Subject: Pillar jib crane for our assembly cells

Hello,

Our fitters lift gearboxes and pump housings of up to 100 kg between pallets, benches and test stands. Chain hoists are too slow and jerky for placing these parts. We want a free-standing pillar jib crane manipulator with powered lifting that follows the operator's hand at the load. We would sell it on to sister plants too, about 200 a year.

It must carry 100 kg at 2.5 m from the pillar, work all the way round it, and also pick up as close as 0.9 m. It need not spin endlessly. The hook should go from the floor to at least 1.5 m, at 30 m/min or more with full load. Lifting and lowering take up to 40% of a shift.

The cells get rearranged, so we cannot anchor anything to the floor. Two people should be able to roll the crane away. The base may be at most 1.5 m square, the height 3 m and the mass 1,000 kg. There is an aisle behind, so nothing at the back may swing out past the base.

Our floors are level to 5 mm per metre. The load should stay where it is left, yet one hand should be enough to move it sideways, about 40 N. The crane must pass a 125% load test at full reach in every direction without tipping. If the power fails, the load must hang still. We need an emergency stop within reach of the hand at the load.

The halls are indoors, 5 to 40 °C, with ordinary 220 V single-phase sockets.

We can pay about €9,500 each. How you build it is up to you.

Regards

# The design

**What has to be held, and what must not tip**

The hook carries 100 kg plus a handle of about 5 kg, so the line pulls 105 × 9.81 = 1,030 N. With my estimates for the arms, the tilting moment at the pillar head is about 3.5 kN m. None of that is hard on steel. The hard part is standing on castors without anchors.

I first compare a straight beam with a trolley against two arms with an elbow. The beam sweeps its full 2.5 m even when the work is beside the pillar, and the hanging load has to drag the trolley. Two arms of 1,215 and 1,285 mm reach 2,500 straight. Folded by 145° they bring the hook to 755 mm from the pillar. I take the arms.

A hoist at the tip would need no long rope, but it weighs about 48 kg. With the castors turned inward, the tipping line is 590 − 26 = 564 mm from the centre, so the hook hangs 1.94 m outside it. Platform, pillar and slewing ring, 630 kg, give 355 kg m. A hoist behind the pillar adds 46, and the arms and handle take about 57. The remaining 344 / 1.94 means that about 175 kg would tip the crane. With the hoist at the tip it would be about 105 kg, which fails the load test. So the hoist goes behind.

It is 470 mm long. Laid lengthwise, even hard against its joint 170 mm behind the axis, its corner would sweep 652 mm, past the platform's 650. Laid crosswise it sweeps 580.

The platform is the ballast: 1,300 square and 30 thick, 398 kg. At 20 mm the crane would tip at about 140 kg, less than the rope can pull. Each castor is rated 750 kg and has a nylon wheel. With the arm over a corner the worst one carries about 445, and about 510 standing still in the load test, which is 10 too many for a 500 kg castor.

**Arms that stay where they are left**

Powered slewing would add two drives and their guarding to a €9,500 crane. The arms are pushed by hand, and friction holds them. A phenolic pad presses on the pillar flange's rim with 410 N. At a friction of 0.3 that is 410 × 0.3 × 0.175 = 21.5 N m, against 17.5 N m from a floor 5 mm per metre out of level. Three pads at the elbow give 3 × 305 × 0.3 × 0.055 = 15 N m.

The elbow's 15 N m against a tilting moment of 1.5 kN m allows its axis to lean 10 mm per metre in all while the rope runs through it, and the floor may use 5. So the pillar should add little. A 168 × 6 tube would be strong enough but would lean 3.6 mm per metre at its head. The 245 × 10 tube leans 0.7, at 8 MPa, or about 13 beside its hand hole.

The arms are square tubes, 140 × 6 and 110 × 5, because a bent elbow twists the inner arm with 1.5 kN m. Bending stress is below 40 MPa at the inner arm's hand hole and about 21 MPa beside the elbow hub.

The shoulder is a bought four-point slewing ring without teeth. The elbow has two opposed 30210 taper roller bearings, 133 mm between their middles, so each carries about 1.5 / 0.133 = 11 kN. A self-locking nut sets them through a sleeve.

The supply lead hangs from the hoist, so the shoulder may make only one turn. A fixed stop would leave a dead sector of about 17°. Instead a rubber-tyred dog slides 27 mm each way in a slot when the post on the ring pushes it, and the arm gets exactly 360°.

**One rope, two bends in the way**

The hoist turns with the inner arm, so the rope is never bent at the shoulder's axis. It is bent at the elbow's. Two acetal sheaves on a swivelling yoke keep it close to that axis, by my estimate within 15 mm up to 140° of fold and 17 at the buffers. Fixed sheaves would be simpler but could not turn with the rope.

The drum has a 150 mm pitch diameter. Full load needs 1,030 × 0.075 = 77 N m, and the 125% test 96. A 3.2 N m, 1 kW servo motor through 40:1 at 94% gives 120 N m and 75 rpm, which lifts 35 m/min. A 750 W motor of 2.4 N m would give 90, short of the test load. I cap the drive at 110 N m, so the motor pulls 150 kg at most, handle included, below the 175 that tips the crane. The motor's spring brake holds 4 × 40 = 160 N m, or 217 kg on the rope, so a sudden stop while lowering can briefly pass the 175. How far the crane then rocks has to be worked out and tested.

The full 2,000 mm of travel takes 4.2 turns, and at 6 mm lead the rope wanders 25 mm along the drum. A guide pulley follows it in a carriage with 28 mm of travel. The carriage's two bars are sprung upward, so a slack rope lets them rise 6 mm and trip a microswitch. Three rollers, 1 mm over the rope, keep slack turns in their grooves.

**The hand at the load**

The handle hangs in line with the rope. Its load path is a swaged eye, a cap, a neck, a thrust bearing, a spindle, a head block, a 300 kg load cell, a 20 mm shaft, a coupling and a forged latch hook. The grip slides 4 mm each way on two ball bushes and moves a potentiometer, which sets the lifting speed. Two preloaded springs give it a firm centre. A slip ring lets the handle turn endlessly. The stop button sits on the handle and opens two wired loops to a safety relay.

**Making 200 a year**

At this number castings would need patterns and still need machining. The structure is S235: laser-cut plate, sawn tube and turned rings, joined by MAG welds. This asks for flat pieces, simple bends, and bearing seats bored after welding. The drum is C45, the elbow shaft 42CrMo4. Sheaves are turned from acetal. Their bearing seats are 0.18 mm under size, because 20 K of warming takes about 0.09 from a 42 mm seat.

The hoist covers are moulded in flame-retardant ABS. Both ends take the same cover, so one tool makes 400 a year. The rope outlet and handle shells are moulded too, with draft and walls of 3 mm or a little more. Motor, reducer, drive, bearings, limit switch, load cell and the electrics apart from two circuit boards are bought.

**Cables, assembly, service**

Mains enters the hoist floor through a gland. The braking resistor sits outside the covers on the mount plate. The handle cable runs inside the inner arm, comes out on top, and takes up the elbow's swing in a set of sprung turns. Then it follows the outer arm to a connector at the head, from which a second, coiled cable runs down round the rope.

The pillar is bolted to the platform first, then the inner arm with its slewing ring, then the outer arm with the elbow shaft dropped in from above. The hoist is built on a bench and hung on six M12 bolts and two dowels. The rope is reeved last. A hand hole in the pillar reaches the inner ring's screws, and both joints have grease nipples.

**Check against the request**

- 100 kg at 2.5 m: met at rest, with under 40 of S235's 235 MPa in the arms and 100 against about 175 kg to tip; the welds' fatigue must be calculated before release.
- All round: met, 360°. Close pick-up: the hook comes in to 755 mm, so met beside the platform; missed from the floor at its corners, which reach 917 mm. The platform is the ballast, so I ask the buyer: may close loads be picked from the floor beside its flat sides only?
- Hook height: met, floor to 1.75 m. Speed: met, 35 m/min.
- Duty: lowering returns about 510 W for a fifth of the time, about 100 W on a 200 W resistor, and lifting takes 77 / (40 × 0.94) = 2.0 of the motor's 3.2 N m; met on paper for heat. The reducer's life, like the rope's, is still to be worked out.
- Base: met, 1.33 m over the castor pedals. Height: met, 2.71 m. Mass: met, about 800 kg. Rear sweep: met, 580 mm.
- Rolling by two people: to be tested.
- 125% test: tipping met on paper, 125 against about 175 kg; to be tested in every direction, with the controller's 110 kg limit lifted. Over a corner one castor then carries about 510 of its 750 kg. A replacement castor must not trail further than these 26 mm, or the tipping line moves in.
- Load stays put: met on paper at the shoulder, by a thin margin of 21.5 against 17.5 N m, and at the elbow while it is straight. Missed with full load and the elbow bent: at about 50° of fold, and again near full fold, a rope 15 to 17 mm off the axis turns the elbow with 15 to 18 N m. That is as much as the pads hold, and a sloping floor can add 7.5, so the arm can creep. The elbow needs a spring-closed brake that holds more than 18 + 7.5 = 25.5 N m and opens while a hand is on the grip, at some cost; stiffer pads alone would take 2 × 25.5 / 1.285 = 40 N to push. Its place at the elbow, its supply and its release by the hand sensor have to be worked out. The model that follows lacks this brake and can't be released without it.
- 40 N push: missed straight in or out, round the pillar to be tested. The pads take 8.6 N at the shoulder at full reach, but 21.5 / 0.9 = 24 N with the hook 0.9 m from the pillar, and 12 at the elbow; ring and seals add to that, and with full load and the elbow bent, the rope and a sloping floor can add 25.5 / 1.285 = 20 N. Straight in or out at 0.9 m both joints turn, by 0.86 and 0.52 rad per metre, which takes up to (15 + 15 + 7.5) × 0.86 + 21.5 × 0.52 = 43 N along the path and 24 across it, 50 in all, before ring and seals. So the elbow's brake must replace its pads, which leaves 39 N; the drag of ring and seals must be measured and the shoulder pad eased by as much. At 50° of fold the joints turn by 1.9 and 0.98 rad per metre, and even without pads at the elbow that takes (15 + 7.5) × 1.9 + 21.5 × 0.98 = 64 N, and more as the arms straighten. There the elbow needs a drive that follows the hand, unless the buyer accepts that far out the load is swung in arcs and not pushed straight in or out.
- Power failure: met in height, 160 against 77 N m; missed sideways with full load and the elbow bent, until it has its brake. Emergency stop: met, on the handle. Supply: met, 220 V single phase.
- 5 to 40 °C: the acetal seats keep 0.18 − 0.09 = 0.09 mm of squeeze at 40 °C when new, and a warm endurance run must show what creep leaves of it; the electronics under the covers are to be tested.
- Price: not costed. Hand slewing, a toothless ring and untooled steel parts serve it; the moulding tools weigh against it.

Two things need care in service. The elbow pads lose an eighth of their force for 0.4 mm of wear, so their screws must be reset. The rope is 4 mm thick and breaks at over seven times the 1,030 N. For a 5 mm rope the elbow sheaves would be only 15.6 rope diameters across; for this one they are 78 / 4 = 19.5. It is still a part to inspect and replace, and its life at this duty has to be worked out.

design.py (build123d, millimetres) builds the pieces and their assembly, and ends with product, the parts list, where each made piece names the folder of its shop programs. Its other words: bodies: what moves as one, the first standing still; joins: how the copies of a body hold; joints: a tree, each at 0 in the pose drawn; stops: copies that meet at the end of a range; couples: gears, screws, belts and cables; followers: pushed along until they touch; springs: their two ends; cables: drawn only; order: each copy with the way it comes from, and how far; show: about six seconds of the product at work; slack: loose by nature, but captive; pushed: stays until it is moved on; carries: the load of its use; yearly: how many are made in a year; spec: the ratings, loads, sizes and flows of such a product; drives: what moves each axis; tools: tool points with their payload; unit: two parts of one bought reducer or screw; tolerances: datums, sizes and fits that matter, by piece. Part 1 of 5:

FILE: design.py
"""Pillar jib crane, 100 kg at 2.5 m: two hand-swung arms, a servo rope hoist and an inline handle."""

import math

from build123d import *


# ---- Standard threads: pitch, clearance hole, hexagon (across flats, head, thin nut), socket head, button head (across, high)
PITCH = {3: 0.5, 4: 0.7, 5: 0.8, 6: 1, 8: 1.25, 10: 1.5, 12: 1.75, 16: 2, 20: 2.5}
CLEAR = {3: 3.4, 4: 4.5, 5: 5.5, 6: 6.6, 8: 9, 10: 11, 12: 13.5, 20: 22}
TAP_DRILL = {3: 2.5, 4: 3.3, 5: 4.2, 6: 5, 8: 6.8, 10: 8.5, 12: 10.2, 16: 14, 20: 17.5}
TAP_RUNOUT = 2.5  # pitches of drilled hole under a blind thread
M16_RELIEF = (13.2, 3.5)  # diameter, width
HEXAGON = {6: (10, 4, 3.2), 8: (13, 5.3, 4), 10: (16, 6.4, 5), 12: (18, 7.5, 6), 16: (24, 10, 8), 20: (30, 12.5, 10)}
SOCKET_HEAD = {3: 5.5, 4: 7, 5: 8.5, 6: 10, 8: 13, 12: 18, 16: 24}
SUNK_HEAD = 2.24  # of the thread's diameter, ISO 10642
BUTTON_HEAD = {3: (5.7, 1.65), 4: (7.6, 2.2), 5: (9.5, 2.75), 6: (10.5, 3.3), 8: (14, 4.4)}
KEY_SIZE = {3: 2.5, 4: 3, 5: 4, 6: 5, 8: 6, 10: 8, 12: 10, 16: 14}
CIRCLIP = {10: (9.6, 1), 15: (14.3, 1), 20: (19, 1.2), 34: (32.3, 1.5)}  # DIN 471: groove, thickness
CIRCLIP_PLAY = 0.1
B6002, B6004, B6008, B6804 = (15, 32, 9), (20, 42, 12), (40, 68, 15), (20, 32, 7)  # ball bearings: bore, outside, width
B30210, B51104 = (50, 90, 21.75), (20, 35, 10)  # taper roller and thrust bearing
NIPPLE, NIPPLE_PITCH, GREASE_WAY = (8, 5.5, 9), 1, 3  # grease nipple DIN 71412 A: thread, its length, across flats
SLIP_FIT, RUNNING_FIT, PRESS_FIT = 0.04, 0.1, 0.02  # on the diameter
DRAFT = 0.01  # of mouldings, per mm
CUP_FIT, ACETAL_FIT, SEAL_FIT = 0.05, 0.08, 0.3  # a taper cup in steel, P7; a ring in acetal; a seal's rubber rim
SHEAVE_FIT = 0.18  # a bearing in an acetal sheave, which stays tight at 40 C


def circle_of(across, count, start=0):
    """Points evenly spaced on a bolt circle."""
    return [(across / 2 * math.cos(a), across / 2 * math.sin(a)) for a in (math.radians(start + 360 * k / count) for k in range(count))]


def on_circle(radius, *angles):
    return [(radius * math.cos(math.radians(a)), radius * math.sin(math.radians(a))) for a in angles]


def four(x, y):
    return [(-x, -y), (x, -y), (x, y), (-x, y)]


def about(centre, spots):
    return [(centre[0] + x, centre[1] + y) for x, y in spots]


def flipped(spots):
    return [(x, -y) for x, y in spots]


# ---- Axes
ELBOW_X, REACH = 1215, 2500
ELBOW_SWING = 145
LIFT_UP, LIFT_DOWN = 520, 1480
ROPE_D, ROPE_Z = 4, 2642
PLATFORM_TURN, HANDLE_TURN, HOOK_TURN = 24, -32, -43

# ---- Platform and pillar
CASTOR_H, CASTOR_PLATE, CASTOR_WHEEL, CASTOR_TRAIL = 100, (110, 100, 4), (75, 40), 26
CASTORS, CASTOR_HOLES, CASTOR_THREAD = four(590, 590), four(44, 40), 15
PLATFORM, PLATFORM_T = 1300, 30
BASE, BASE_T, BASE_DRAIN, BASE_BOLT_PITCH = 590, 20, 80, 180
BASE_BOLTS = [(BASE_BOLT_PITCH * i, BASE_BOLT_PITCH * j) for i in (-1.5, -0.5, 0.5, 1.5) for j in (-1.5, -0.5, 0.5, 1.5) if 1.5 in (abs(i), abs(j))]
BASE_Z = CASTOR_H + PLATFORM_T
PILLAR_D, PILLAR_WALL, PILLAR_L = 245, 10, 2175
PILLAR_Z = BASE_Z + BASE_T
GUSSETS, GUSSET, GUSSET_T = 8, (150, 250), 12
RIB, RIB_T = (48, 75), 10
FLANGE_D, FLANGE_BORE, FLANGE_T, FLANGE_RECESS = 350, 200, 20, 2
FLANGE_Z = PILLAR_Z + PILLAR_L
HATCH_TURN, HATCH_Z, HATCH_D = 90, PILLAR_L - 170, 110  # a hand hole; the swinging arm brings each race screw over it to be tightened
HATCH_ARC, HATCH_H, HATCH_T, HATCH_SCREWS = 72, 150, 3, four(28, 60)  # its cover; degrees round the pillar and heights

# ---- Shoulder
RING_D, RING_RACE, RING_BORE, RING_H, RING_STEP, RING_BALL = 330, 236, 140, 40, 4, 16
RING_Z, RING_SEAT_D = FLANGE_Z + FLANGE_T - FLANGE_RECESS, RING_D + 0.2
RING_BOLTS, RING_SCREWS = circle_of(305, 16, 11.25), circle_of(180, 12, 15)
RING_THREAD, RING_SINK, RING_PLUG_TURN, RING_PLUG_Z = 24, 15, -132, 28
RING_FLAT, RING_NIPPLE_TURN = RING_D / 2 - 1, 112  # spot faces on the outer race
BOSS_D, BOSS_BORE, BOSS_H, BOSS_SPIGOT = 216, 100, 25, 5
BOSS_THREAD, BOSS_DRILL = 18, 21  # blind, from the seat
BOSS_HOLD_D, BOSS_HOLDS = 7, [spot for spot in RING_SCREWS if abs(spot[0]) < BOSS_BORE / 2]  # the four beside the arm go through, for the fixture's screws
BOSS_Z = RING_Z + RING_STEP + RING_H
PAD_W, PAD_T, ROOT_PAD_T, ROOT_PAD_X = 120, 10, 8, (-125, 275)
FRICTION_PAD, FRICTION_FOOT, FRICTION_SOCKET, FRICTION_SCREW_L, PAD_WASHER = (16, 17), (13, 2), (10.3, 12), 35, (5.3, 10, 1)  # the foot may wear away
SHOULDER_STACK = (4.2, 10, 4.9)  # DIN 2093 springs as set: 410 N, for 21 N m
ELBOW_STACK = (5.2, 10, 8.6)  # as set, from 11.25 free: 305 N and 2.3 MPa on each of three pads, for 15 N m; 0.4 of wear costs an eighth of it
# A post on the outer race pushes a dog along a slot in the brake lug: the arm makes exactly one turn, which is all that the supply lead allows
SLEW_STOP_TURN, SLEW_STOP_Z, SLEW_STOP_SPACER, SLEW_STOP_THREAD = 66, 17, (16.5, 24, 8), 20
DOG_D, DOG_COLLAR, DOG_TYRE, DOG_THREAD, DOG_WASHER = 14, (24, 3), (30, 12), 16, (8.4, 23, 4)
DOG_PLAY, DOG_END_PLAY = 0.6, 1.2  # in the cut slot, and over the rolled and painted plate
DOG_TRAVEL = (SOCKET_HEAD[16] + DOG_TYRE[0]) / 2
SHOULDER_SWING = [PLATFORM_TURN + SLEW_STOP_TURN + half for half in (-180, 180)]

# ---- Inner arm
INNER, INNER_WALL, INNER_R, INNER_X = 140, 6, 12, (-140, 925)
INNER_Z = BOSS_Z + BOSS_H + ROOT_PAD_T + INNER / 2
INNER_TOP = INNER_Z + INNER / 2
PLATE_T = 15
TAIL, TAIL_Z = (230, 180), 2480
TAIL_BOLTS = [(y, 2 + z) for y in (-95, 95) for z in (-68, 0, 68)]
TAIL_DOWELS, DOWEL, TAIL_CABLE = [(-95, 36), (95, -32)], (8, 24), (0, 10)
HAND_HOLE_X, HAND_HOLE_D, LID, LID_T, LID_SCREWS = 30, 60, (130, 104), 12, four(45, 38)
ARM_CABLE, GROMMET_HOLE = (640, -35), 14

# ---- Elbow
CLEVIS_W, END_PLATE_Z = 180, 2330
CLEVIS_X = INNER_X[1] + PLATE_T
TOP_PLATE_X, LOWER_Z, LOWER_D = (860, 1294), 2346, 220
LOWER_TOP, TOP_PLATE_TOP = LOWER_Z + PLATE_T, INNER_TOP + PLATE_T
WEB_L, WEB_T = 154, 12
HEEL_L, HEEL_GUSSET, HEEL_GUSSET_Y = 100, (95, 62), 46
BUFFER, BUFFER_FLOOR, BUFFER_SCREWS = (36, 64, 15), 8, [(0, -17), (0, 17)]
SEAT, SEAT_Y, SEAT_Z, SEAT_THREAD = (30, 70), 73, 2463, 10
HUB_D, HUB_BORE, HUB_GAP, HUB_Z = 125, 80, 3, 2376
HUB_L = INNER_TOP - HUB_GAP - HUB_Z
HUB_NIPPLE_TURN, HUB_FLAT = 90, HUB_D / 2 - 1  # between the bearings
SEAL, SEAL_SEAT, CONE_INSET = (70, 95, 10), 11, 13
SEAL_LEAD = (2, 4)  # depth and length of the sleeve's lead-in, which enters against the lower seal's lip, DIN 3760
CUP_SEAT = CONE_INSET + B30210[2]
COLLAR_D, COLLAR_T, COLLAR_SPIGOT, COLLAR_BOLTS = 216, 12, 90, circle_of(190, 8, 22.5)
NUT, NUT_PITCH, NUT_SEAT = (45, 65, 12.3), 1.5, 2363  # GUK M45 x 1.5 lock nut
NUT_WAY = 80  # room for the nut's socket
SLEEVE_L = HUB_Z + CONE_INSET - NUT_SEAT
CAP_D, CAP_T, CAP_RECESS = 128, 10, 2
CAP_BOLTS, CAP_SCREWS, CAP_FRICTION = four(43, 25), circle_of(44, 4, 45), on_circle(55, 60, 120, 180)
SHAFT_Z, SHAFT_THREAD, SHAFT_RELIEF, SHAFT_RELIEF_D, SHAFT_TAP = LOWER_Z + 1, 20, 3, 42.6, 16  # the thread stands two pitches through the nut's ring
SHAFT_HEAD = HUB_Z + HUB_L - CONE_INSET - SHAFT_Z
SHAFT_L = TOP_PLATE_TOP + CAP_RECESS - SHAFT_Z
LUG, LUG_AT, LUG_HOLE = (40, 46), (985, -66), (0, 32)
SPIRAL_AT, SPIRAL_R, SPIRAL_TURNS = (1042, -6), 9, 12.5  # heat-set turns of the handle cable on the upper plate, which give 205 as the elbow folds and draw it back

# ---- Rope guide on the elbow
POST_H, POST_T, POST_SCREWS, POST_THREAD = 35, 12, (-72, -24, 24, 72), 12
FAIRLEAD_Y, FAIRLEAD, FAIRLEAD_R = -48, (10, 22), 13  # the cable's notch, width and depth; it and the post's ends are rounded for the cable
GUIDE_Z = TOP_PLATE_TOP + POST_H
GUIDE_BASE, GUIDE_BASE_T, GUIDE_TOP, GUIDE_TOP_T = (118, 176), 8, (72, 136), 6
GUIDE_PINS, GUIDE_KEY_WAY = [(0, -44), (0, 44)], 8  # the way for the friction screws' key
GUIDE_SHEAVE = (78, 86, 24)  # pitch diameter, outside, width
PIN_L, PIN_COLLAR, PIN_BORE = 31, (20, 2.5), 8.4
# The sheaves' yoke swings with the rope, which so stays within 15 mm of the elbow's axis up to 140 degrees
PIVOT_AT, PIVOT_BUSH, PIVOT_FLANGE, PIVOT_END, GUIDE_BOSS = (-15, 0), (20, 23), (30, 1.5), 3.5, (36, 12)
YOKE, YOKE_X, YOKE_T = (52, 116), -8, 8
BUSH_L = GUIDE_BOSS[1] + GUIDE_BASE_T + PIVOT_FLANGE[1]
YOKE_Z = GUIDE_Z + GUIDE_BASE_T + PIVOT_FLANGE[1]
GROOVE_R, GROOVE_FLARE = 2.15, 20

# ---- Outer arm and head
OUTER, OUTER_WALL, OUTER_R, OUTER_Z, OUTER_X = 110, 5, 10, 2490, (33, 1189)  # ends from the elbow
SEAT_MITRE = ELBOW_SWING - 90
SEAT_L = ELBOW_X - CLEVIS_X - (OUTER / 2 + BUFFER[2] + SEAT_Y * math.sin(math.radians(SEAT_MITRE))) / math.cos(math.radians(SEAT_MITRE))
KNEE_PAD, KNEE_PAD_T, KNEE_GUSSET = (158, 84), 8, (94, 40)
END_CAP_T, VENT_D = 4, 5
ARM_CLIPS = [(1030, -24)]
TIP_SHEAVE, TIP_Z = (96, 104, 28), 2590
TIP_X = REACH - TIP_SHEAVE[0] / 2
CHEEK_T = 6
CHEEK = [(-190, -153), (-90, -153), (46, -17), (46, 20), (27, 47), (-72, 47), (-190, -34)]  # about the axle
CHEEK_CLIP, HEAD_PLUG_D, PLUG_CLIP_REACH = (22, -26), 15, 16
KEEPER_T, KEEPER_H, KEEPER_LEG, KEEPER_GAP, KEEPER_RISE = 3, 40, 36, 3, 4  # the gap is less than the rope
AXLE_HEAD, AXLE_END, AXLE_PLAY, SPACER_D = (26, 4), 5, 0.8, 26
SPACER_L = (OUTER - TIP_SHEAVE[2] - AXLE_PLAY) / 2

# ---- Hoist; u runs along the arm and v upward from its middle
HOIST_X, HOIST_Z = -400, 2550
HOIST = (140, 152, 64, 22)  # half depth, half height, front and rear chamfer
FRAME_W, BAND_T, BAND_GAP, SIDE_T = 150, 4, 0.5, 6
SIDE_PLAY = 0.2
LIP_U, LIP_W, LIP_L, LIP_V, LIP_SCREWS, LIP_SCREW_OUT = -25, 120, 34, 148.4, (-65, 15), 22
SEAM_U, SEAM_BAR, SEAM_BAR_U = -75, (36, 10), -6  # the rear band comes off here
SEAM_SCREWS = about((SEAM_U, 0), [(-14, -45), (-14, 45)])
WINDOW_W, WINDOW_V, WINDOW_SLANT = 56, 66, 34
FOOT_T, FOOT_W, FOOT_TAIL_W, FOOT_L, FOOT_NOSE = 8, 196, 144, 228, 92
FOOT_BOLTS = [(x, y) for x in (-27, -52, -77) for y in (-86, 86)]
MOUNT_X = INNER_X[0] - 2 * PLATE_T
NOSE_RIB_T, NOSE_RIB_Y, NOSE_RIB_V = 6, 18, 15
CARRIER_X, CARRIER_T = (-92, -14), 12
BRAKE_LUG, BRAKE_LUG_TIP, BRAKE_LUG_X = (110, 40), (32, 60), -205  # width and depth at the dog's slot and at the tip
BRAKE_Z = FLANGE_Z + FLANGE_T / 2
OUTLET_D, OUTLET_RIM, NOZZLE, OUTLET_WALL, OUTLET_SCREWS = 120, 10, (84, 68, 44), 3, [(-40, -28), (40, -28), (0, -49)]
COVER_WALL, COVER_R = 3, 10
COVER_ROWS = [(0, 140, 152, 64, 22), (86, 138.5, 150.5, 63.5, 22), (100, 138, 137, 50, 18), (143, 137, 136, 50, 18), (160, 125, 126, 46, 16)]
COVER_LEAN = LIP_SCREW_OUT * (COVER_ROWS[0][2] - COVER_ROWS[1][2]) / COVER_ROWS[1][0] - 0.07
LOUVRE_W, LOUVRE_PITCH, LOUVRES = 7, 16, 6
LOUVRE_ROWS = [(18, 82, 44), (96, 130, 22)]  # from, to (above and below the middle), first slot

# ---- Drum and drive
DRUM_AT, DRUM_PITCH_D, DRUM_D, DRUM_BORE = (-25, -30), 150, 149, 128
DRUM_LEAD, GROOVE_START, DRUM_GROOVE = 6, -32, (2.03, 1.75, 60)  # floor, depth, angle
DRUM_Y = (-25, 29, 39, 45, 53, 67.8)  # open end, relief, flange, back, bearing shoulder, hub end
DRUM_FLOOR, DRUM_RELIEF_D, DRUM_FLANGE_D, DRUM_SHOULDER_D = 30, 143, 166, 48  # both flanges stand 1.5 rope diameters over the rope
DRUM_RING, DRUM_RING_SCREWS, DRUM_RING_THREAD = (120, 4), circle_of(136, 6), 10  # the open end's flange: bore, thickness
ROLLER_D, ROLLER_GAP, ROLLER_PLAY = 26, 1, 1  # over the rope, which must rise 1.5 to leave its groove; to each flange
ROLLERS = about(DRUM_AT, on_circle((DRUM_PITCH_D + ROPE_D + ROLLER_D) / 2 + ROLLER_GAP, 125, 222, 345))
ROLLER_L = DRUM_Y[2] - DRUM_Y[0] - 2 * ROLLER_PLAY
ROLLER_PIN, ROLLER_BORE, ROLLER_THREAD = (10, FRAME_W - SIDE_T), 10.2, 12
ANCHOR_D, ANCHOR_DEPTH, ANCHOR_Y, ANCHOR_SCREWS = 5.5, 36, 35.5, [(-62, 0), (-48, 0)]
KEY_WAYS, KEY_WAY_D = [(y, x) for x, y in ANCHOR_SCREWS], 6.6  # for the rope screws' key, with the anchor turned downward
OUTPUT_D, OUTPUT_L, DRUM_KEY, KEYWAY_TO = 22, 36, (6, 6, 28), 13.8  # DIN 6885
END_WASHER = (46, 4)
RATIO, REDUCER_D, REDUCER_L, REDUCER_FLANGE, REDUCER_SCREWS = 40, 100, 101, (134, 6), circle_of(120, 4)
MOTOR, MOTOR_PILOT, MOTOR_SHAFT, MOTOR_SCREWS = (80, 96, 28, 22), 70, (19, 35), circle_of(90, 4, 45)  # frame; stator, brake and encoder lengths
MOTOR_FLANGE_T, MOTOR_PLUGS = 8, (40, 108, 134)
HOUSING_D, HOUSING_FLANGE, HOUSING_HOLE, HOUSING_SCREWS = 80, (110, 6), 60, circle_of(96, 4, 45)
# The geared limit switch counts the drum's turns. Its cams stop the lift 10 past each end of the range, and open the stop loop 40 past the top
LIMIT, LIMIT_FLANGE, LIMIT_SCREWS, LIMIT_THREAD = (62, 74), (82, 4), circle_of(72, 3, 90), 8
CRANK_PINS, CRANK_PIN, CRANK_HOLE = circle_of(31, 2, 90), (3, 18), (3.2, 6)  # its crank's pins reach through the end washer into the drum's hub

# ---- Guide carriage and slack sensing
PULLEY, PULLEY_BUSH = (80, 88, 19.6), (12, 14, 15)
PULLEY_AT = (75, ROPE_Z - HOIST_Z - PULLEY[0] / 2)
BAR_D, BAR_FIT, BAR_SPACING, BAR_THREAD = 12, 0.04, 52, 13
BARS = about(PULLEY_AT, [(0, 0), (0, BAR_SPACING)])
CARRIAGE_Y, CARRIAGE_TRAVEL, CARRIAGE_T, CARRIAGE_GAP = -6, 14, 8, 20
CARRIAGE = [(-14, -8), (40, -52), (54, -38), (14, 14), (14, 64), (-28, 68), (-28, 50), (-14, 36)]  # about the pulley
CARRIAGE_POSTS = [(41, -39), (-20, 60)]
STOP_SLEEVE = (16, 36.5)
SLEEVE_IN = CARRIAGE_TRAVEL + CARRIAGE_GAP / 2 + CARRIAGE_T - FRAME_W / 2
SLACK_TRAVEL, SLIDE_W, SLIDE_T, SLIDE_PLAY, SLIDE_POST = 6, 28, 6, 0.5, 14
BAR_L = FRAME_W + 2 * SLIDE_PLAY
POST = (6, 23, 5)  # spring post: diameter, height, thread length
SPRING_POST_AT = (PULLEY_AT[0], 130)
SLACK_SPRING, SPRING_OUT = (1, 9, 36), 16  # wire, outside, coils
SLACK_SPRING_L = SPRING_POST_AT[1] - PULLEY_AT[1] - SLIDE_POST - POST[0]
SLACK_SPRING_FREE = SLACK_SPRING_L - 16
SWITCH, SWITCH_HOLES, LEVER_HINGE, LEVER_L, LEVER_SWING = (27.8, 15.9, 10.3), [(-11.1, 5.15), (11.1, -5.15)], (-11.5, 8.4), 26, 7  # V3 microswitch
LEVER_TOP, LEVER_TOUCH = LEVER_HINGE[1] + 0.9, 12
SLACK_SWITCH_AT = (PULLEY_AT[0] + LEVER_TOUCH, PULLEY_AT[1] - SLIDE_W / 2 - LEVER_TOP)
SLACK_SCREWS = about(SLACK_SWITCH_AT, [(-a, b) for a, b in SWITCH_HOLES])

# ---- Electrics in the hoist; each unit is width, height, depth and stands on two ears
EAR, EAR_T = 12, 2
DRIVE, DRIVE_AT = (46, 160, 118), (-106, 0)
SUPPLY, SUPPLY_AT = (82, 99, 30), (88, -36)
BREAKER, BREAKER_AT = (36, 80, 68), (-113, -20)
RELAY, RELAY_AT = (22.5, 96, 115), (37, 66)
RESISTOR, RESISTOR_AT, RESISTOR_THREAD = (60, 140, 30), (58, 7), 8  # in open air on the back of the mount plate, which takes its heat; from that plate's middle
RESISTOR_WAY = (48, 25)  # y, v of its lead's grommet in the front band
BOARD, BOARD_AT, BOARD_HOLES, BOARD_T, BOARD_STAND = 90, (79, -47), four(40, 40), 1.6, 12
BOARD_SOCKETS = {"supply": (-28, -38), "brake": (-15, -38), "slack": (-3, -38), "relay": (18.5, -38), "drive": (-38, 0), "handle": (-18, 38), "limits": (8, 38)}
WAY_D, WAYS = 24, [(-60, 105), (-26, 105), (8, 105)]
MAINS_WAY, SIGNAL_WAY, EARTH_AT = (-108, -112), (15, -112), (-108, 50)
MAINS_ENTRY, MAINS_D, SIGNAL_D = (-48, -20), 8, 5  # u, y
GLAND_HOLE, GLAND_THREAD, GLAND_PITCH = 16.5, 10, 1.5
MAINS_GLAND, LUG_GLAND = (16, 20), (12, 15)  # thread, across flats
LEAD_COIL = ((-600, 170), 185, 3)  # middle, radius, turns
INLINE_AT, INLINE_D, INLINE_L, INLINE_HALF = (-446, -20, 1762), 32, 120, 48

# ---- Handle; heights from the floor
NECK_Z, NECK_H, NECK_D, NECK_BORE = 1713, 65, (94, 86), 60
THRUST_SEAT, RING_SEAT, NECK_WAIST = 14, 32, 38  # above the neck's foot
NECK_SCREWS, NECK_THREAD, SLIP_SCREWS, SLIP_THREAD = circle_of(72, 4, 10), 12, circle_of(48, 3, 56), 7
NECK_SOCKET, NECK_CLIP, NECK_FLAT, TIE_SPACER = (-124, 50), (-26, 55), 41, 4  # turn, height; flats from the axis
NECK_PORTS = [(NECK_SOCKET, 18, 12, 1), (NECK_CLIP, 12, 4, PITCH[4])]  # place, spot face, thread, pitch
SWIVEL_CAP_T, SWIVEL_PILOT, SPIGOT, EYE_PIN, EYE_SLOT, EYE_SEAT = 10, 3, (34, 60), 44, (10.4, 30), 15
CROSS_SCREW_SEAT, CROSS_SCREW_HOLE, CROSS_SCREW_WAY = 14, 8.2, 13.5
SWIVEL_CAP_Z = NECK_Z + NECK_H
EYE_Z, EYE_L = SWIVEL_CAP_Z + EYE_PIN, 60
ROPE_SLEEVE, ROPE_SLEEVE_HOLE = (62, 44, 74), 8
SLEEVE_SOCKET = SPIGOT[1] - SWIVEL_CAP_T + 2
SPINDLE_HEAD, SPINDLE_BORE, SPINDLE_THREAD = (34, 6), 8, 18
SPINDLE_FIT = 0.02  # the journal slips through the thrust bearing's shaft washer and into the 6804
# The threads that carry the load are tightened, M16 to 60 N m and M12 to 40, each between tools on its own two pieces, and then locked by their set screws
SPANNER_HOLES, SPANNER_HOLE, HEAD_FLATS, CELL_FLATS, SHAFT_SOCKET = circle_of(25, 2), (4, 4), (30, 14), (27, 8), (8, 8, 11)  # in the spindle; across flats, length; its drill
SLIP_RING = (22, 20, 56, 2.5)  # body and flange
HEAD_Z, HEAD_D, HEAD_T, HEAD_BOSS, HEAD_CROSS, HEAD_LOCK = 1692, 96, 20, (34, 32), (10, -8), (-26, 11)
HEAD_LOCK_CLEAR, CELL, CELL_STUD = 28, (32, 30), 13
HEAD_THREADS, SHAFT_CELL_THREAD = (SPINDLE_THREAD + 4, CELL_STUD + 4), CELL_STUD + 3
CELL_LOCK = 7  # a set screw on each of the cell's studs, this far from its shoulder
CELL_Z = HEAD_Z - HEAD_BOSS[1] - CELL[1]
BODY = (76, 54, 60, 32)  # front, back, side, corner
BODY_Z, BAND_H, BAND_EDGE, FLOOR_Z, LOWER_FLOOR = 1584, 60, 6, 1566, 84
SHELL_WALL, BAND_WALL, SHELL_LIP, LIP_PLAY, UPPER_INSET, LOWER_INSET = 3, 3.2, 3, 0.25, 2.5, 2
UPPER_H, LOWER_H = HEAD_Z - BODY_Z - BAND_H, BODY_Z - FLOOR_Z
COLUMNS, COLUMN_L, COLUMN_THREAD = four(27, 27), 90, 10
HANDLE_BOARD_Z = HEAD_Z - SHELL_WALL - COLUMN_L - BOARD_T
HANDLE_BOARD, HANDLE_BOARD_X, HANDLE_BOARD_R, HANDLE_BOARD_HOLE = (106, 96), 9, 20, 30
HANDLE_SOCKETS = {"rope": (-36, 0), "cell": (-9, 40), "sensor": (10, 40), "stop": (46, 27), "display": (52, 0), "buttons": (46, -27), "side": (2, -40)}  # on its underside
STOP_H, SIDE_SOCKET_H, PANEL_HOLE, BUTTON_HOLE = 22, 17, 16.2, 12.2  # heights above the band
DISPLAY, DISPLAY_WINDOW, DISPLAY_H, BUTTON_Y = (27, 27, 4), (23, 15), 33, 21.5
SENSOR_COLLAR, SENSOR_AT, SENSOR, COLLAR_SCREWS = (62, 21), (25.5, 0), (5, 12), circle_of(50, 3, 60)
COLLAR_PILOT, SENSOR_HEAD, SENSOR_SINK = (2.3, 10), (7, 2), (7.5, 4)
POT_AT, POT, PLUNGER_D = (-23, 0), (12, 12, 24), 3
GRIP_Z, GRIP_D, GRIP_FLANGE, GRIP_NECK, GRIP_TRAVEL, GRIP_POCKET = 1401, 42, (64, 13), 36, 4, 28.6
GRIP_RING, GRIP_END = (52, 34, 4), 4
GRIP_L = BODY_Z + GRIP_END - GRIP_Z
GRIP_SHOULDER = FLOOR_Z - SENSOR_COLLAR[1] - GRIP_TRAVEL - GRIP_Z
# The grip runs on two ball bushes. At each end a spring holds a cup against a ring on the shaft with 8 N, so that the grip has a firm centre
GRIP_SPRING, GRIP_SPRING_L, GRIP_SPRING_FREE = (2, 26.5, 7), 34, 39
SPRING_CUP, CUP_FLOOR, CUP_HOLE, SNAP_RING_D = (23.2, 27.4, 9), 2, 20.3, 22.5
BALL_BUSH, GRIP_BORE = (20, 28, 30), 22
SNAP_RING_AT, BALL_BUSH_AT = GRIP_SPRING_L + CUP_FLOOR, GRIP_SPRING_L + SPRING_CUP[2]  # from each spring's outer end
COUPLING_Z = GRIP_Z - GRIP_TRAVEL
LOAD_SHAFT, LOAD_HEAD, TOOL_THREAD = 20, (28, 22), 24  # the tool end is M16
LOAD_SHAFT_L, LOAD_SHAFT_FIT = CELL_Z - COUPLING_Z, 0.01  # h6
SPRING_SPAN = LOAD_SHAFT_L - LOAD_HEAD[1]
COUPLING_D, COUPLING_H, FORK, FORK_SLOT, HOOK_PIN, COUPLING_LOCK = 56, 71, (38, 35), (13, 32), 57, 14
COUPLING_THREAD, COUPLING_LOCK_TURN, HOOK_PIN_D = TOOL_THREAD + 5, 60, 10
HOOK_Z = COUPLING_Z - HOOK_PIN
HOOK_DROP, HOOK_BOWL, HOOK_WIRE = 89, 25, 16
EYE_BOLT = (54, 30, 26, 20.5)  # DIN 580 M12: ring, eye, middle above the seat, thread
WEIGHT, WEIGHT_THREAD = (255, 48, 250), 25
WEIGHT_TOP = HOOK_Z - HOOK_DROP - HOOK_BOWL + HOOK_WIRE / 2 - EYE_BOLT[1] / 2 - EYE_BOLT[2]
COIL_R, COIL_WIRE, COIL_Z, COIL_START = 46, 6, 1784, 24
COIL_PITCHES = [7.5] * 10 + [21, 32, 36, 46, 60, 71, 81, 99, 110]
COIL_TURNS, COIL_ON_NECK = 19.7, 16

X, Y, Z = Vector(1, 0, 0), Vector(0, 1, 0), Vector(0, 0, 1)
UP, DOWN = (Align.CENTER, Align.CENTER, Align.MIN), (Align.CENTER, Align.CENTER, Align.MAX)


def at(x=0, y=0, z=0, up=Z, along=X):
    """The place whose z axis points along up and whose x axis points along along."""
    return Plane((x, y, z), along, up).location


def radial(turn, radius, height):
    """A place on a round piece's side, z pointing outward and y upward."""
    return Rot(0, 0, turn) * at(radius, 0, height, X, Y)


def outline(points, radius=0, plane=Plane.XY):
    """A closed sketch; a point with a third number is reached by an arc of that radius."""
    with BuildSketch(plane) as sketch:
        with BuildLine():
            for a, b in zip(points, points[1:] + points[:1]):
                RadiusArc(a[:2], b[:2], b[2]) if len(b) > 2 else Line(a[:2], b[:2])
        make_face()
        if radius:
            fillet(sketch.vertices(), radius)
    return sketch.sketch


def half_section(points, edge=0.5):
    """The (radius, height) section of a turned piece, drawn anticlockwise, with its square outside corners chamfered."""
    corners = []
    for a, b, c in zip(points[-1:] + points, points, points[1:] + points[:1]):
        come, go = Vector(b[:2]) - Vector(a[:2]), Vector(c[:2]) - Vector(b[:2])
        if edge and b[0] and len(b) == len(c) == 2 and come.normalized().cross(go.normalized()).Z > 0.9 and min(come.length, go.length) > 2.2 * edge:
            corners += [tuple(Vector(b) + way.normalized() * edge)[:2] for way in (-come, go)]
        else:
            corners.append(b)
    return outline(corners, plane=Plane.XZ)


def ring_section(bore, outside, height, edge=0.5, foot=0):
    return half_section([(bore / 2, foot), (outside / 2, foot), (outside / 2, foot + height), (bore / 2, foot + height)], edge)


def gusset_outline(width, height, toe, clip):
    """A triangular rib with blunt tips and a clipped heel for the weld."""
    return outline([(clip, 0), (width, 0), (width, toe), (toe, height), (0, height), (0, clip)])


def bore(d, depth):
    """A blind hole, downward from each active location."""
    Cylinder(d / 2, depth, align=DOWN, mode=Mode.SUBTRACT)


def spot_face(d):
    """A flat seat on a round piece, at each active location."""
    Cylinder(d / 2, 10, align=UP, mode=Mode.SUBTRACT)


def tapped(d, depth):
    """A blind thread with its drilled run-out, downward from each active location."""
    bore(d, depth)
    bore(TAP_DRILL[d], depth + TAP_RUNOUT * PITCH[d])


def circlip_groove(d, height):
    revolve(ring_section(CIRCLIP[d][0], d + 2, CIRCLIP[d][1] + CIRCLIP_PLAY, 0, height), Axis.Z, mode=Mode.SUBTRACT)


def ears(unit, centre=(0, 0)):
    reach = (unit[1] + EAR) / 2
    return about(centre, [(0, s * reach) for s in (-1, 1)])


# ================================================================ Platform and pillar
def make_platform():
    with BuildPart() as platform:
        with BuildSketch():
            RectangleRounded(PLATFORM, PLATFORM, 6)
        extrude(amount=PLATFORM_T)
        with Locations(*BASE_BOLTS):
            Hole(20 / 2)  # M20
        with Locations(*[at(x, y, 0, -Z) for castor in CASTORS for x, y in about(castor, CASTOR_HOLES)]):
            tapped(8, CASTOR_THREAD)
    return platform.part


def make_base_plate():
    with BuildPart() as plate:
        with BuildSketch():
            RectangleRounded(BASE, BASE, 4)
            Circle(BASE_DRAIN / 2, mode=Mode.SUBTRACT)
        extrude(amount=BASE_T)
        with Locations(*BASE_BOLTS):
            Hole(CLEAR[20] / 2)
    return plate.part


def hatch_holes(radius, height=0):
    return [radial(turn, radius, height + z) for turn, z in HATCH_SCREWS]


def make_pillar():
    with BuildPart() as pillar:
        Cylinder(PILLAR_D / 2, PILLAR_L, align=UP)
        Hole(PILLAR_D / 2 - PILLAR_WALL)
        with Locations(radial(0, PILLAR_D / 2, HATCH_Z)):
            bore(HATCH_D, PILLAR_D / 4)
        with Locations(*hatch_holes(PILLAR_D / 2, HATCH_Z)):
            bore(5, 2 * PILLAR_WALL)  # M5
    return pillar.part


def make_pillar_cover():
    with BuildPart() as cover:
        with BuildSketch(Plane.XZ.rotated((0, 0, -HATCH_ARC / 2))):
            with Locations(((PILLAR_D + HATCH_T) / 2, 0)):
                Rectangle(HATCH_T, HATCH_H)
        revolve(axis=Axis.Z, revolution_arc=HATCH_ARC)
        with Locations(*hatch_holes(PILLAR_D / 2 + HATCH_T)):
            bore(CLEAR[5], 2 * HATCH_T)
    return cover.part


def make_base_gusset():
    with BuildPart() as gusset:
        extrude(gusset_outline(*GUSSET, 14, 12), GUSSET_T, Z)
    return gusset.part


def make_flange_rib():
    with BuildPart() as rib:
        extrude(gusset_outline(*RIB, 6, 10), RIB_T, Z)
    return rib.part


def make_top_flange():
    with BuildPart() as flange:
        Cylinder(FLANGE_D / 2, FLANGE_T, align=UP)
        Hole(FLANGE_BORE / 2)
        with Locations((0, 0, FLANGE_T)):
            bore(RING_SEAT_D, FLANGE_RECESS)  # centres the slewing ring
        with Locations(*RING_BOLTS):
            Hole(CLEAR[12] / 2)
    return flange.part


# ================================================================ Inner arm
def make_root_boss():
    with BuildPart() as boss:
        spigot = (RING_BORE - RUNNING_FIT) / 2
        revolve(half_section([(BOSS_BORE / 2, -BOSS_SPIGOT), (spigot, -BOSS_SPIGOT), (spigot, 0), (BOSS_D / 2, 0), (BOSS_D / 2, BOSS_H), (BOSS_BORE / 2, BOSS_H)], 1), Axis.Z)
        with Locations(*[at(x, y, 0, -Z) for x, y in RING_SCREWS]):
            bore(12, BOSS_THREAD)  # M12
            bore(TAP_DRILL[12], BOSS_DRILL)
        with Locations(*BOSS_HOLDS):
            Hole(BOSS_HOLD_D / 2)
    return boss.part


def make_root_pad():
    with BuildPart() as pad:
        with BuildSketch():
            with Locations((sum(ROOT_PAD_X) / 2, 0)):
                RectangleRounded(ROOT_PAD_X[1] - ROOT_PAD_X[0], PAD_W, 5)
        extrude(amount=ROOT_PAD_T)
    return pad.part


def make_inner_arm():
    with BuildPart() as arm:
        with BuildSketch(Plane.YZ.offset(INNER_X[0])):
            RectangleRounded(INNER, INNER, INNER_R)
            RectangleRounded(INNER - 2 * INNER_WALL, INNER - 2 * INNER_WALL, INNER_R - INNER_WALL, mode=Mode.SUBTRACT)
        extrude(amount=INNER_X[1] - INNER_X[0])
        with Locations((HAND_HOLE_X, 0, INNER / 2)):
            bore(HAND_HOLE_D, INNER_WALL)  # to draw the handle cable through
            with Locations(*LID_SCREWS):
                bore(6, INNER_WALL)  # M6
        with Locations((*ARM_CABLE, INNER / 2)):
            bore(GROMMET_HOLE, INNER_WALL)
    return arm.part


def make_arm_lid():
    with BuildPart() as lid:
        with BuildSketch():
            RectangleRounded(*LID, 14)
        extrude(amount=LID_T)
        with Locations(*LID_SCREWS):
            Hole(CLEAR[6] / 2)
    return lid.part


def joint_plate(bolt_hole, dowel_hole):
    with BuildPart() as plate:
        with BuildSketch():
            RectangleRounded(*TAIL, 4)
        extrude(amount=PLATE_T)
        with Locations(*TAIL_BOLTS):
            Hole(bolt_hole / 2)
        with Locations(*TAIL_DOWELS):
            Hole(dowel_hole / 2)
        with Locations(TAIL_CABLE):
            Hole(WAY_D / 2)
    return plate.part


def make_tail_plate():
    return joint_plate(CLEAR[12], DOWEL[0] + RUNNING_FIT)


def make_end_plate():
    with BuildPart() as plate:
        Box(CLEVIS_W, INNER_TOP - END_PLATE_Z, PLATE_T, align=(Align.CENTER, Align.MIN, Align.MIN))
    return plate.part


def make_heel_pad():
    with BuildPart() as pad:
        Box(HEEL_L, PAD_W, PAD_T, align=(Align.MAX, Align.CENTER, Align.MIN))
    return pad.part


def make_heel_gusset():
    with BuildPart() as gusset:
        extrude(gusset_outline(*HEEL_GUSSET, 6, 10), RIB_T, Z)
    return gusset.part


def make_upper_plate():
    with BuildPart() as plate:
        with Locations((sum(TOP_PLATE_X) / 2 - ELBOW_X, 0)):
            Box(TOP_PLATE_X[1] - TOP_PLATE_X[0], CLEVIS_W, PLATE_T, align=UP)
        Hole(SEAL[0] / 2)
        chamfer(plate.edges().filter_by(GeomType.CIRCLE).sort_by(Axis.Z)[-1], 1)
        with Locations(*CAP_BOLTS):
            Hole(10 / 2)  # M10
        with Locations(*CAP_FRICTION):
            Hole((FRICTION_PAD[0] + 0.5) / 2)
    return plate.part


def make_lower_plate():
    with BuildPart() as plate:
        with BuildSketch():
            Rectangle(ELBOW_X - CLEVIS_X, CLEVIS_W, align=(Align.MAX, Align.CENTER))
            Circle(LOWER_D / 2)
        extrude(amount=PLATE_T)
        Hole(COLLAR_SPIGOT / 2)
        chamfer(plate.edges().filter_by(GeomType.CIRCLE).group_by(Axis.Z)[-1].sort_by(SortBy.RADIUS)[0], 1)
        with Locations(*COLLAR_BOLTS):
            Hole(10 / 2)  # M10
    return plate.part


def make_web():
    with BuildPart() as web:
        height, clip = INNER_TOP - LOWER_TOP, 12
        extrude(outline([(clip, 0), (WEB_L, 0), (WEB_L, height), (clip, height), (0, height - clip), (0, clip)]), WEB_T, Z)
    return web.part


SEAT_FACE = Pos(0, 0, SEAT_L) * Rot(0, SEAT_MITRE, 0)


def make_buffer_seat():
    with BuildPart() as seat:
        Box(*SEAT, 2 * SEAT_L, align=UP)
        split(bisect_by=Plane(SEAT_FACE), keep=Keep.BOTTOM)
        with Locations(*[SEAT_FACE * Pos(*spot) for spot in BUFFER_SCREWS]):
            tapped(6, SEAT_THREAD)
    return seat.part


def make_cable_lug():
    with BuildPart() as lug:
        Box(*LUG, PLATE_T, align=(Align.CENTER, Align.MIN, Align.MIN))
        fillet(lug.edges().filter_by(Axis.Z).group_by(Axis.Y)[-1], 6)
        with Locations(LUG_HOLE):
            Hole(LUG_GLAND[0] / 2)  # M12 x 1.5
    return lug.part


# ================================================================ Elbow bearing
HUB_NIPPLE = radial(HUB_NIPPLE_TURN, HUB_FLAT, HUB_L / 2)


def make_elbow_hub():
    seal, cup, waist = SEAL[1] / 2, (B30210[1] - CUP_FIT) / 2, HUB_BORE / 2
    with BuildPart() as hub:
        foot = [(waist, CUP_SEAT), (cup, CUP_SEAT), (cup, SEAL_SEAT), (seal, SEAL_SEAT), (seal, 0), (HUB_D / 2, 0)]
        revolve(half_section(foot + [(r, HUB_L - z) for r, z in reversed(foot)], 1), Axis.Z)
        with Locations(HUB_NIPPLE):
            spot_face(2 * NIPPLE[0])
            bore(NIPPLE[0], NIPPLE[1] + 2)  # M8 x 1
            bore(NIPPLE[0] - NIPPLE_PITCH, HUB_FLAT)
    return hub.part


def make_elbow_shaft():
    thread, journal, head = NUT[0] / 2, B30210[0] / 2, (SEAL[0] - SLIP_FIT) / 2
    with BuildPart() as shaft:
        revolve(half_section([(0, 0), (thread, 0), (thread, SHAFT_THREAD), (journal, SHAFT_THREAD), (journal, SHAFT_HEAD), (head, SHAFT_HEAD), (head, SHAFT_L), (0, SHAFT_L)], 1), Axis.Z)
        revolve(ring_section(SHAFT_RELIEF_D, NUT[0] + 2, SHAFT_RELIEF, 0, SHAFT_THREAD - SHAFT_RELIEF), Axis.Z, mode=Mode.SUBTRACT)
        with Locations(*[(*spot, SHAFT_L) for spot in CAP_SCREWS]):
            tapped(8, SHAFT_TAP)
    return shaft.part


def make_elbow_cap():
    with BuildPart() as cap:
        revolve(half_section([(0, CAP_RECESS), (SEAL[0] / 2, CAP_RECESS), (SEAL[0] / 2, 0), (CAP_D / 2, 0), (CAP_D / 2, CAP_T), (0, CAP_T)]), Axis.Z)
        with Locations(*CAP_BOLTS):
            Hole(CLEAR[10] / 2)
        with Locations(*CAP_SCREWS):
            Hole(CLEAR[8] / 2)
        with Locations(*CAP_FRICTION):
            Hole(10 / 2)  # M10
    return cap.part


def make_elbow_collar():
    spigot, recess = (COLLAR_SPIGOT - SLIP_FIT) / 2, NUT_SEAT - LOWER_TOP
    with BuildPart() as collar:
        revolve(half_section([(SEAL[0] / 2, recess), (NUT_WAY / 2, recess), (NUT_WAY / 2, -PLATE_T), (spigot, -PLATE_T), (spigot, 0), (COLLAR_D / 2, 0), (COLLAR_D / 2, COLLAR_T),
                              (SEAL[0] / 2, COLLAR_T)], 1), Axis.Z)
        with Locations(*COLLAR_BOLTS):
            Hole(CLEAR[10] / 2)
    return collar.part


def make_preload_sleeve():
    inside, outside, (lead, length) = (B30210[0] + SLIP_FIT) / 2, (SEAL[0] - SLIP_FIT) / 2, SEAL_LEAD
    with BuildPart() as sleeve:  # carries the lower seal and sets the bearings
        revolve(half_section([(inside, 0), (outside, 0), (outside, SLEEVE_L - length), (outside - lead, SLEEVE_L), (inside, SLEEVE_L)], 1), Axis.Z)
    return sleeve.part


def make_friction_pad():
    (d, height), (foot, wear), (socket, depth) = FRICTION_PAD, FRICTION_FOOT, FRICTION_SOCKET
    with BuildPart() as pad:
        revolve(half_section([(0, 0), (foot / 2, 0), (foot / 2, wear), (d / 2, wear), (d / 2, height), (socket / 2, height), (socket / 2, height - depth), (0, height - depth)], 0), Axis.Z)
        chamfer(pad.edges().filter_by(GeomType.CIRCLE).sort_by(SortBy.RADIUS)[-2:], 0.5)
    return pad.part


# ================================================================ Rope guide
POST_LANDS = [(-CLEVIS_W / 2, FAIRLEAD_Y - FAIRLEAD[0] / 2), (FAIRLEAD_Y + FAIRLEAD[0] / 2, CLEVIS_W / 2)]


def make_guide_post():
    with BuildPart() as post:
        Box(CLEVIS_W, POST_H, POST_T, align=(Align.CENTER, Align.MIN, Align.MIN))
        with BuildSketch(Plane.XZ.offset(-POST_H)):
            Rectangle(CLEVIS_W, POST_T, align=(Align.CENTER, Align.MIN))
            for first, last in POST_LANDS:
                with Locations(((first + last) / 2, POST_T)):
                    RectangleRounded(last - first, 3 * FAIRLEAD_R, FAIRLEAD_R, align=(Align.CENTER, Align.MAX), mode=Mode.SUBTRACT)
        extrude(amount=FAIRLEAD[1], mode=Mode.SUBTRACT)
        with Locations(*[at(y, POST_H, POST_T / 2, Y) for y in POST_SCREWS]):
            tapped(6, POST_THREAD)
    return post.part


GUIDE_SCREWS = [(TOP_PLATE_X[1] - POST_T / 2 - ELBOW_X, y) for y in POST_SCREWS]
BUSH_SEAT, PIVOT_GROOVE = PIVOT_BUSH[1] - 2 * PRESS_FIT, -BUSH_L - CIRCLIP[PIVOT_BUSH[0]][1] - 0.5


def make_guide_base():
    with BuildPart() as base:
        with BuildSketch():
            with Locations((TOP_PLATE_X[1] - ELBOW_X - GUIDE_BASE[0] / 2 + 2, 0)):
                RectangleRounded(*GUIDE_BASE, 4)
        extrude(amount=GUIDE_BASE_T)
        with Locations(PIVOT_AT):
            Hole(BUSH_SEAT / 2)
        with Locations(*GUIDE_SCREWS):
            Hole(CLEAR[6] / 2)
        with Locations(*CAP_FRICTION[:2]):
            Hole(GUIDE_KEY_WAY / 2)
    return base.part


def make_guide_boss():
    with BuildPart() as boss:
        revolve(ring_section(BUSH_SEAT, *GUIDE_BOSS, 0), Axis.Z)
    return boss.part


def make_guide_yoke():
    with BuildPart() as yoke:
        with BuildSketch():
            with Locations((YOKE_X, 0)):
                RectangleRounded(*YOKE, 12)
        extrude(amount=YOKE_T)
        with Locations(PIVOT_AT):
            Hole(PIVOT_BUSH[0] / 2)
        with Locations(*GUIDE_PINS):
            Hole(8 / 2)  # M8
    return yoke.part


def make_guide_pivot():
    with BuildPart() as pivot:
        revolve(ring_section(0, PIVOT_BUSH[0] - SLIP_FIT, PIVOT_END + BUSH_L + YOKE_T, foot=-PIVOT_END - BUSH_L), Axis.Z)
        circlip_groove(PIVOT_BUSH[0], PIVOT_GROOVE)
    return pivot.part


def make_guide_top():
    with BuildPart() as top:
        with BuildSketch():
            RectangleRounded(*GUIDE_TOP, 4)
        extrude(amount=GUIDE_TOP_T)
        with Locations(*GUIDE_PINS):
            Hole(CLEAR[8] / 2)
    return top.part


def make_guide_pin():
    collar, seat, journal = PIN_COLLAR[0] / 2, PIN_COLLAR[1], B6002[0] / 2
    with BuildPart() as pin:
        revolve(half_section([(0, 0), (collar, 0), (collar, seat), (journal, seat), (journal, PIN_L), (0, PIN_L)]), Axis.Z)
        circlip_groove(B6002[0], seat + GUIDE_SHEAVE[2])
        Hole(PIN_BORE / 2)
    return pin.part


def make_guide_spacer():
    with BuildPart() as spacer:  # between a sheave's inner rings
        revolve(ring_section(B6002[0] + 0.2, PIN_COLLAR[0], GUIDE_SHEAVE[2] - 2 * B6002[2], 0.3), Axis.Z)
    return spacer.part


def rope_groove(pitch_d, outside_d):
    """The section of a sheave's groove: a round floor between two flared flanks."""
    flare, middle = math.radians(GROOVE_FLARE), (pitch_d - ROPE_D) / 2 + GROOVE_R
    r, z, rim = middle - GROOVE_R * math.sin(flare), GROOVE_R * math.cos(flare), outside_d / 2 + 1
    mouth = z + (rim - r) * math.tan(flare)
    return outline([(r, -z, -GROOVE_R), (rim, -mouth), (rim, mouth), (r, z)], plane=Plane.XZ)


def sheave(sizes, bearing):
    (pitch_d, outside_d, width), seat = sizes, (bearing[1] - SHEAVE_FIT) / 2
    with BuildPart() as wheel:
        side = [(seat - 2, bearing[2] - width / 2), (seat, bearing[2] - width / 2), (seat, -width / 2), (outside_d / 2, -width / 2)]
        revolve(half_section(side + flipped(side[::-1])), Axis.Z)
        revolve(rope_groove(pitch_d, outside_d), Axis.Z, mode=Mode.SUBTRACT)
    return wheel.part


def make_guide_sheave():
    return sheave(GUIDE_SHEAVE, B6002)


# ================================================================ Outer arm and head
def make_outer_arm():
    with BuildPart() as arm:
        with BuildSketch(Plane.YZ.offset(OUTER_X[0])):
            RectangleRounded(OUTER, OUTER, OUTER_R)
            RectangleRounded(OUTER - 2 * OUTER_WALL, OUTER - 2 * OUTER_WALL, OUTER_R - OUTER_WALL, mode=Mode.SUBTRACT)
        extrude(amount=OUTER_X[1] - OUTER_X[0])
        Hole(HUB_D / 2)  # the saddle for the hub
        with Locations(*[(*spot, OUTER / 2) for spot in ARM_CLIPS]):
            bore(4, OUTER_WALL)  # M4
    return arm.part


def make_knee_pad():
    with BuildPart() as pad:
        with BuildSketch():
            Rectangle(*KNEE_PAD, align=(Align.MIN, Align.CENTER))
            Circle(HUB_D / 2, mode=Mode.SUBTRACT)
        extrude(amount=KNEE_PAD_T)
    return pad.part


def make_knee_gusset():
    with BuildPart() as gusset:
        extrude(gusset_outline(*KNEE_GUSSET, 4, 8), WEB_T, Z)
    return gusset.part

def make_end_cap():
    with BuildPart() as cap:
        with BuildSketch():
            RectangleRounded(OUTER - 2, OUTER - 2, OUTER_R - 1)
            with Locations((0, OUTER / 2 - 16)):
                Circle(VENT_D / 2, mode=Mode.SUBTRACT)  # vents the weld
        extrude(amount=END_CAP_T)
    return cap.part


def make_cheek():
    with BuildPart() as cheek:
        extrude(outline(CHEEK, 8), CHEEK_T, Z)
        Hole(B6004[0] / 2)
        with Locations(CHEEK_CLIP):
            Hole(4 / 2)  # M4
    return cheek.part


def make_rope_keeper():
    with BuildPart() as keeper:
        with BuildSketch():
            RectangleRounded(OUTER, 2 * KEEPER_LEG, 2 * KEEPER_T)
            RectangleRounded(OUTER - 2 * KEEPER_T, 2 * (KEEPER_LEG - KEEPER_T), KEEPER_T, mode=Mode.SUBTRACT)
            split(bisect_by=Plane.XZ, keep=Keep.BOTTOM)
        extrude(amount=KEEPER_H)
    return keeper.part


def make_tip_sheave():
    return sheave(TIP_SHEAVE, B6004)


AXLE_GRIP = OUTER + 2 * CHEEK_T + AXLE_PLAY


def make_tip_axle():
    head, shank, length = AXLE_HEAD[0] / 2, (B6004[0] - 0.02) / 2, AXLE_GRIP + AXLE_END
    with BuildPart() as axle:
        revolve(half_section([(0, -AXLE_HEAD[1]), (head, -AXLE_HEAD[1]), (head, 0), (shank, 0), (shank, length), (0, length)], 1), Axis.Z)
        circlip_groove(B6004[0], AXLE_GRIP)
    return axle.part


def make_tip_spacer():
    with BuildPart() as spacer:
        revolve(ring_section(B6004[0] + 0.5, SPACER_D, SPACER_L), Axis.Z)
    return spacer.part


# ================================================================ Hoist frame and covers
def hoist_corners(depth, height, front, rear, inset=0):
    """The hoist's section, anticlockwise from the lower front; inset moves every side inward."""
    u, v, shrink = depth - inset, height - inset, inset * (2 - math.sqrt(2))
    front, rear = front - shrink, rear - shrink
    return [(u - front, -v), (u, front - v), (u, v - front), (u - front, v), (rear - u, v), (-u, v - rear), (-u, rear - v), (rear - u, -v)]


def band(side):
    """The frame's skin: side 1 is the welded front, -1 the screwed rear."""
    with BuildPart() as half:
        extrude(outline(hoist_corners(*HOIST), 2 * BAND_T), FRAME_W / 2, both=True)
        extrude(outline(hoist_corners(*HOIST, BAND_T), BAND_T), FRAME_W / 2, both=True, mode=Mode.SUBTRACT)
        split(bisect_by=Plane((SEAM_U + side * BAND_GAP, 0, 0), z_dir=X * side))
    return half.part


FRONT_FACE = at(HOIST[0], 0, 0, X, -Z)  # its x is the crane's y, its y is v
OUTLET_THREADS, FRONT_GROMMETS = about((0, ROPE_Z - HOIST_Z), OUTLET_SCREWS), [(0, TAIL_Z + TAIL_CABLE[1] - HOIST_Z), RESISTOR_WAY]


def make_front_band():
    with BuildPart() as front:
        add(band(1))
        corner, slant = Vector(HOIST[0], HOIST[1] - HOIST[2]), Vector(-1, 1).normalized()
        top, inward = corner + slant * WINDOW_SLANT, Vector(-1, -1).normalized() * 10
        window = [(HOIST[0] - 15, WINDOW_V), (HOIST[0] + 15, WINDOW_V), tuple(top - inward)[:2], tuple(top + inward)[:2]]
        extrude(outline(window), WINDOW_W / 2, both=True, mode=Mode.SUBTRACT)
        with Locations(FRONT_FACE):
            with Locations(*OUTLET_THREADS):
                bore(4, BAND_T)  # M4
            with Locations(*FRONT_GROMMETS):
                bore(GROMMET_HOLE, BAND_T)
        with Locations(at(MAINS_ENTRY[0], -HOIST[1], -MAINS_ENTRY[1], -Y)):
            bore(GLAND_HOLE, BAND_T)
    return front.part


def make_rear_band():
    with BuildPart() as rear:
        add(band(-1))
        with Locations(*[at(u, side * HOIST[1], y, Y * side) for u, y in SEAM_SCREWS for side in (-1, 1)]):
            bore(CLEAR[5], BAND_T)
    return rear.part


def make_seam_bar():
    with BuildPart() as bar:
        with Locations((SEAM_U + SEAM_BAR_U, 0)):
            Box(SEAM_BAR[0], FRAME_W - 2 * SIDE_T, SEAM_BAR[1], align=UP)
        with Locations(*SEAM_SCREWS):
            Hole(5 / 2)  # M5
    return bar.part


LIP_ROOT = LIP_V - 2 * SIDE_T
MOTOR_SIDE_THREADS = {6: about(DRUM_AT, REDUCER_SCREWS), 5: [SPRING_POST_AT, EARTH_AT], 4: ears(SUPPLY, SUPPLY_AT) + ears(BREAKER, BREAKER_AT)}
DRIVE_SIDE_THREADS = {6: about(DRUM_AT, HOUSING_SCREWS), 5: [SPRING_POST_AT], 4: ears(DRIVE, DRIVE_AT) + ears(RELAY, RELAY_AT), 3: about(BOARD_AT, BOARD_HOLES) + SLACK_SCREWS}
REDUCER_SEAT = REDUCER_D + 2
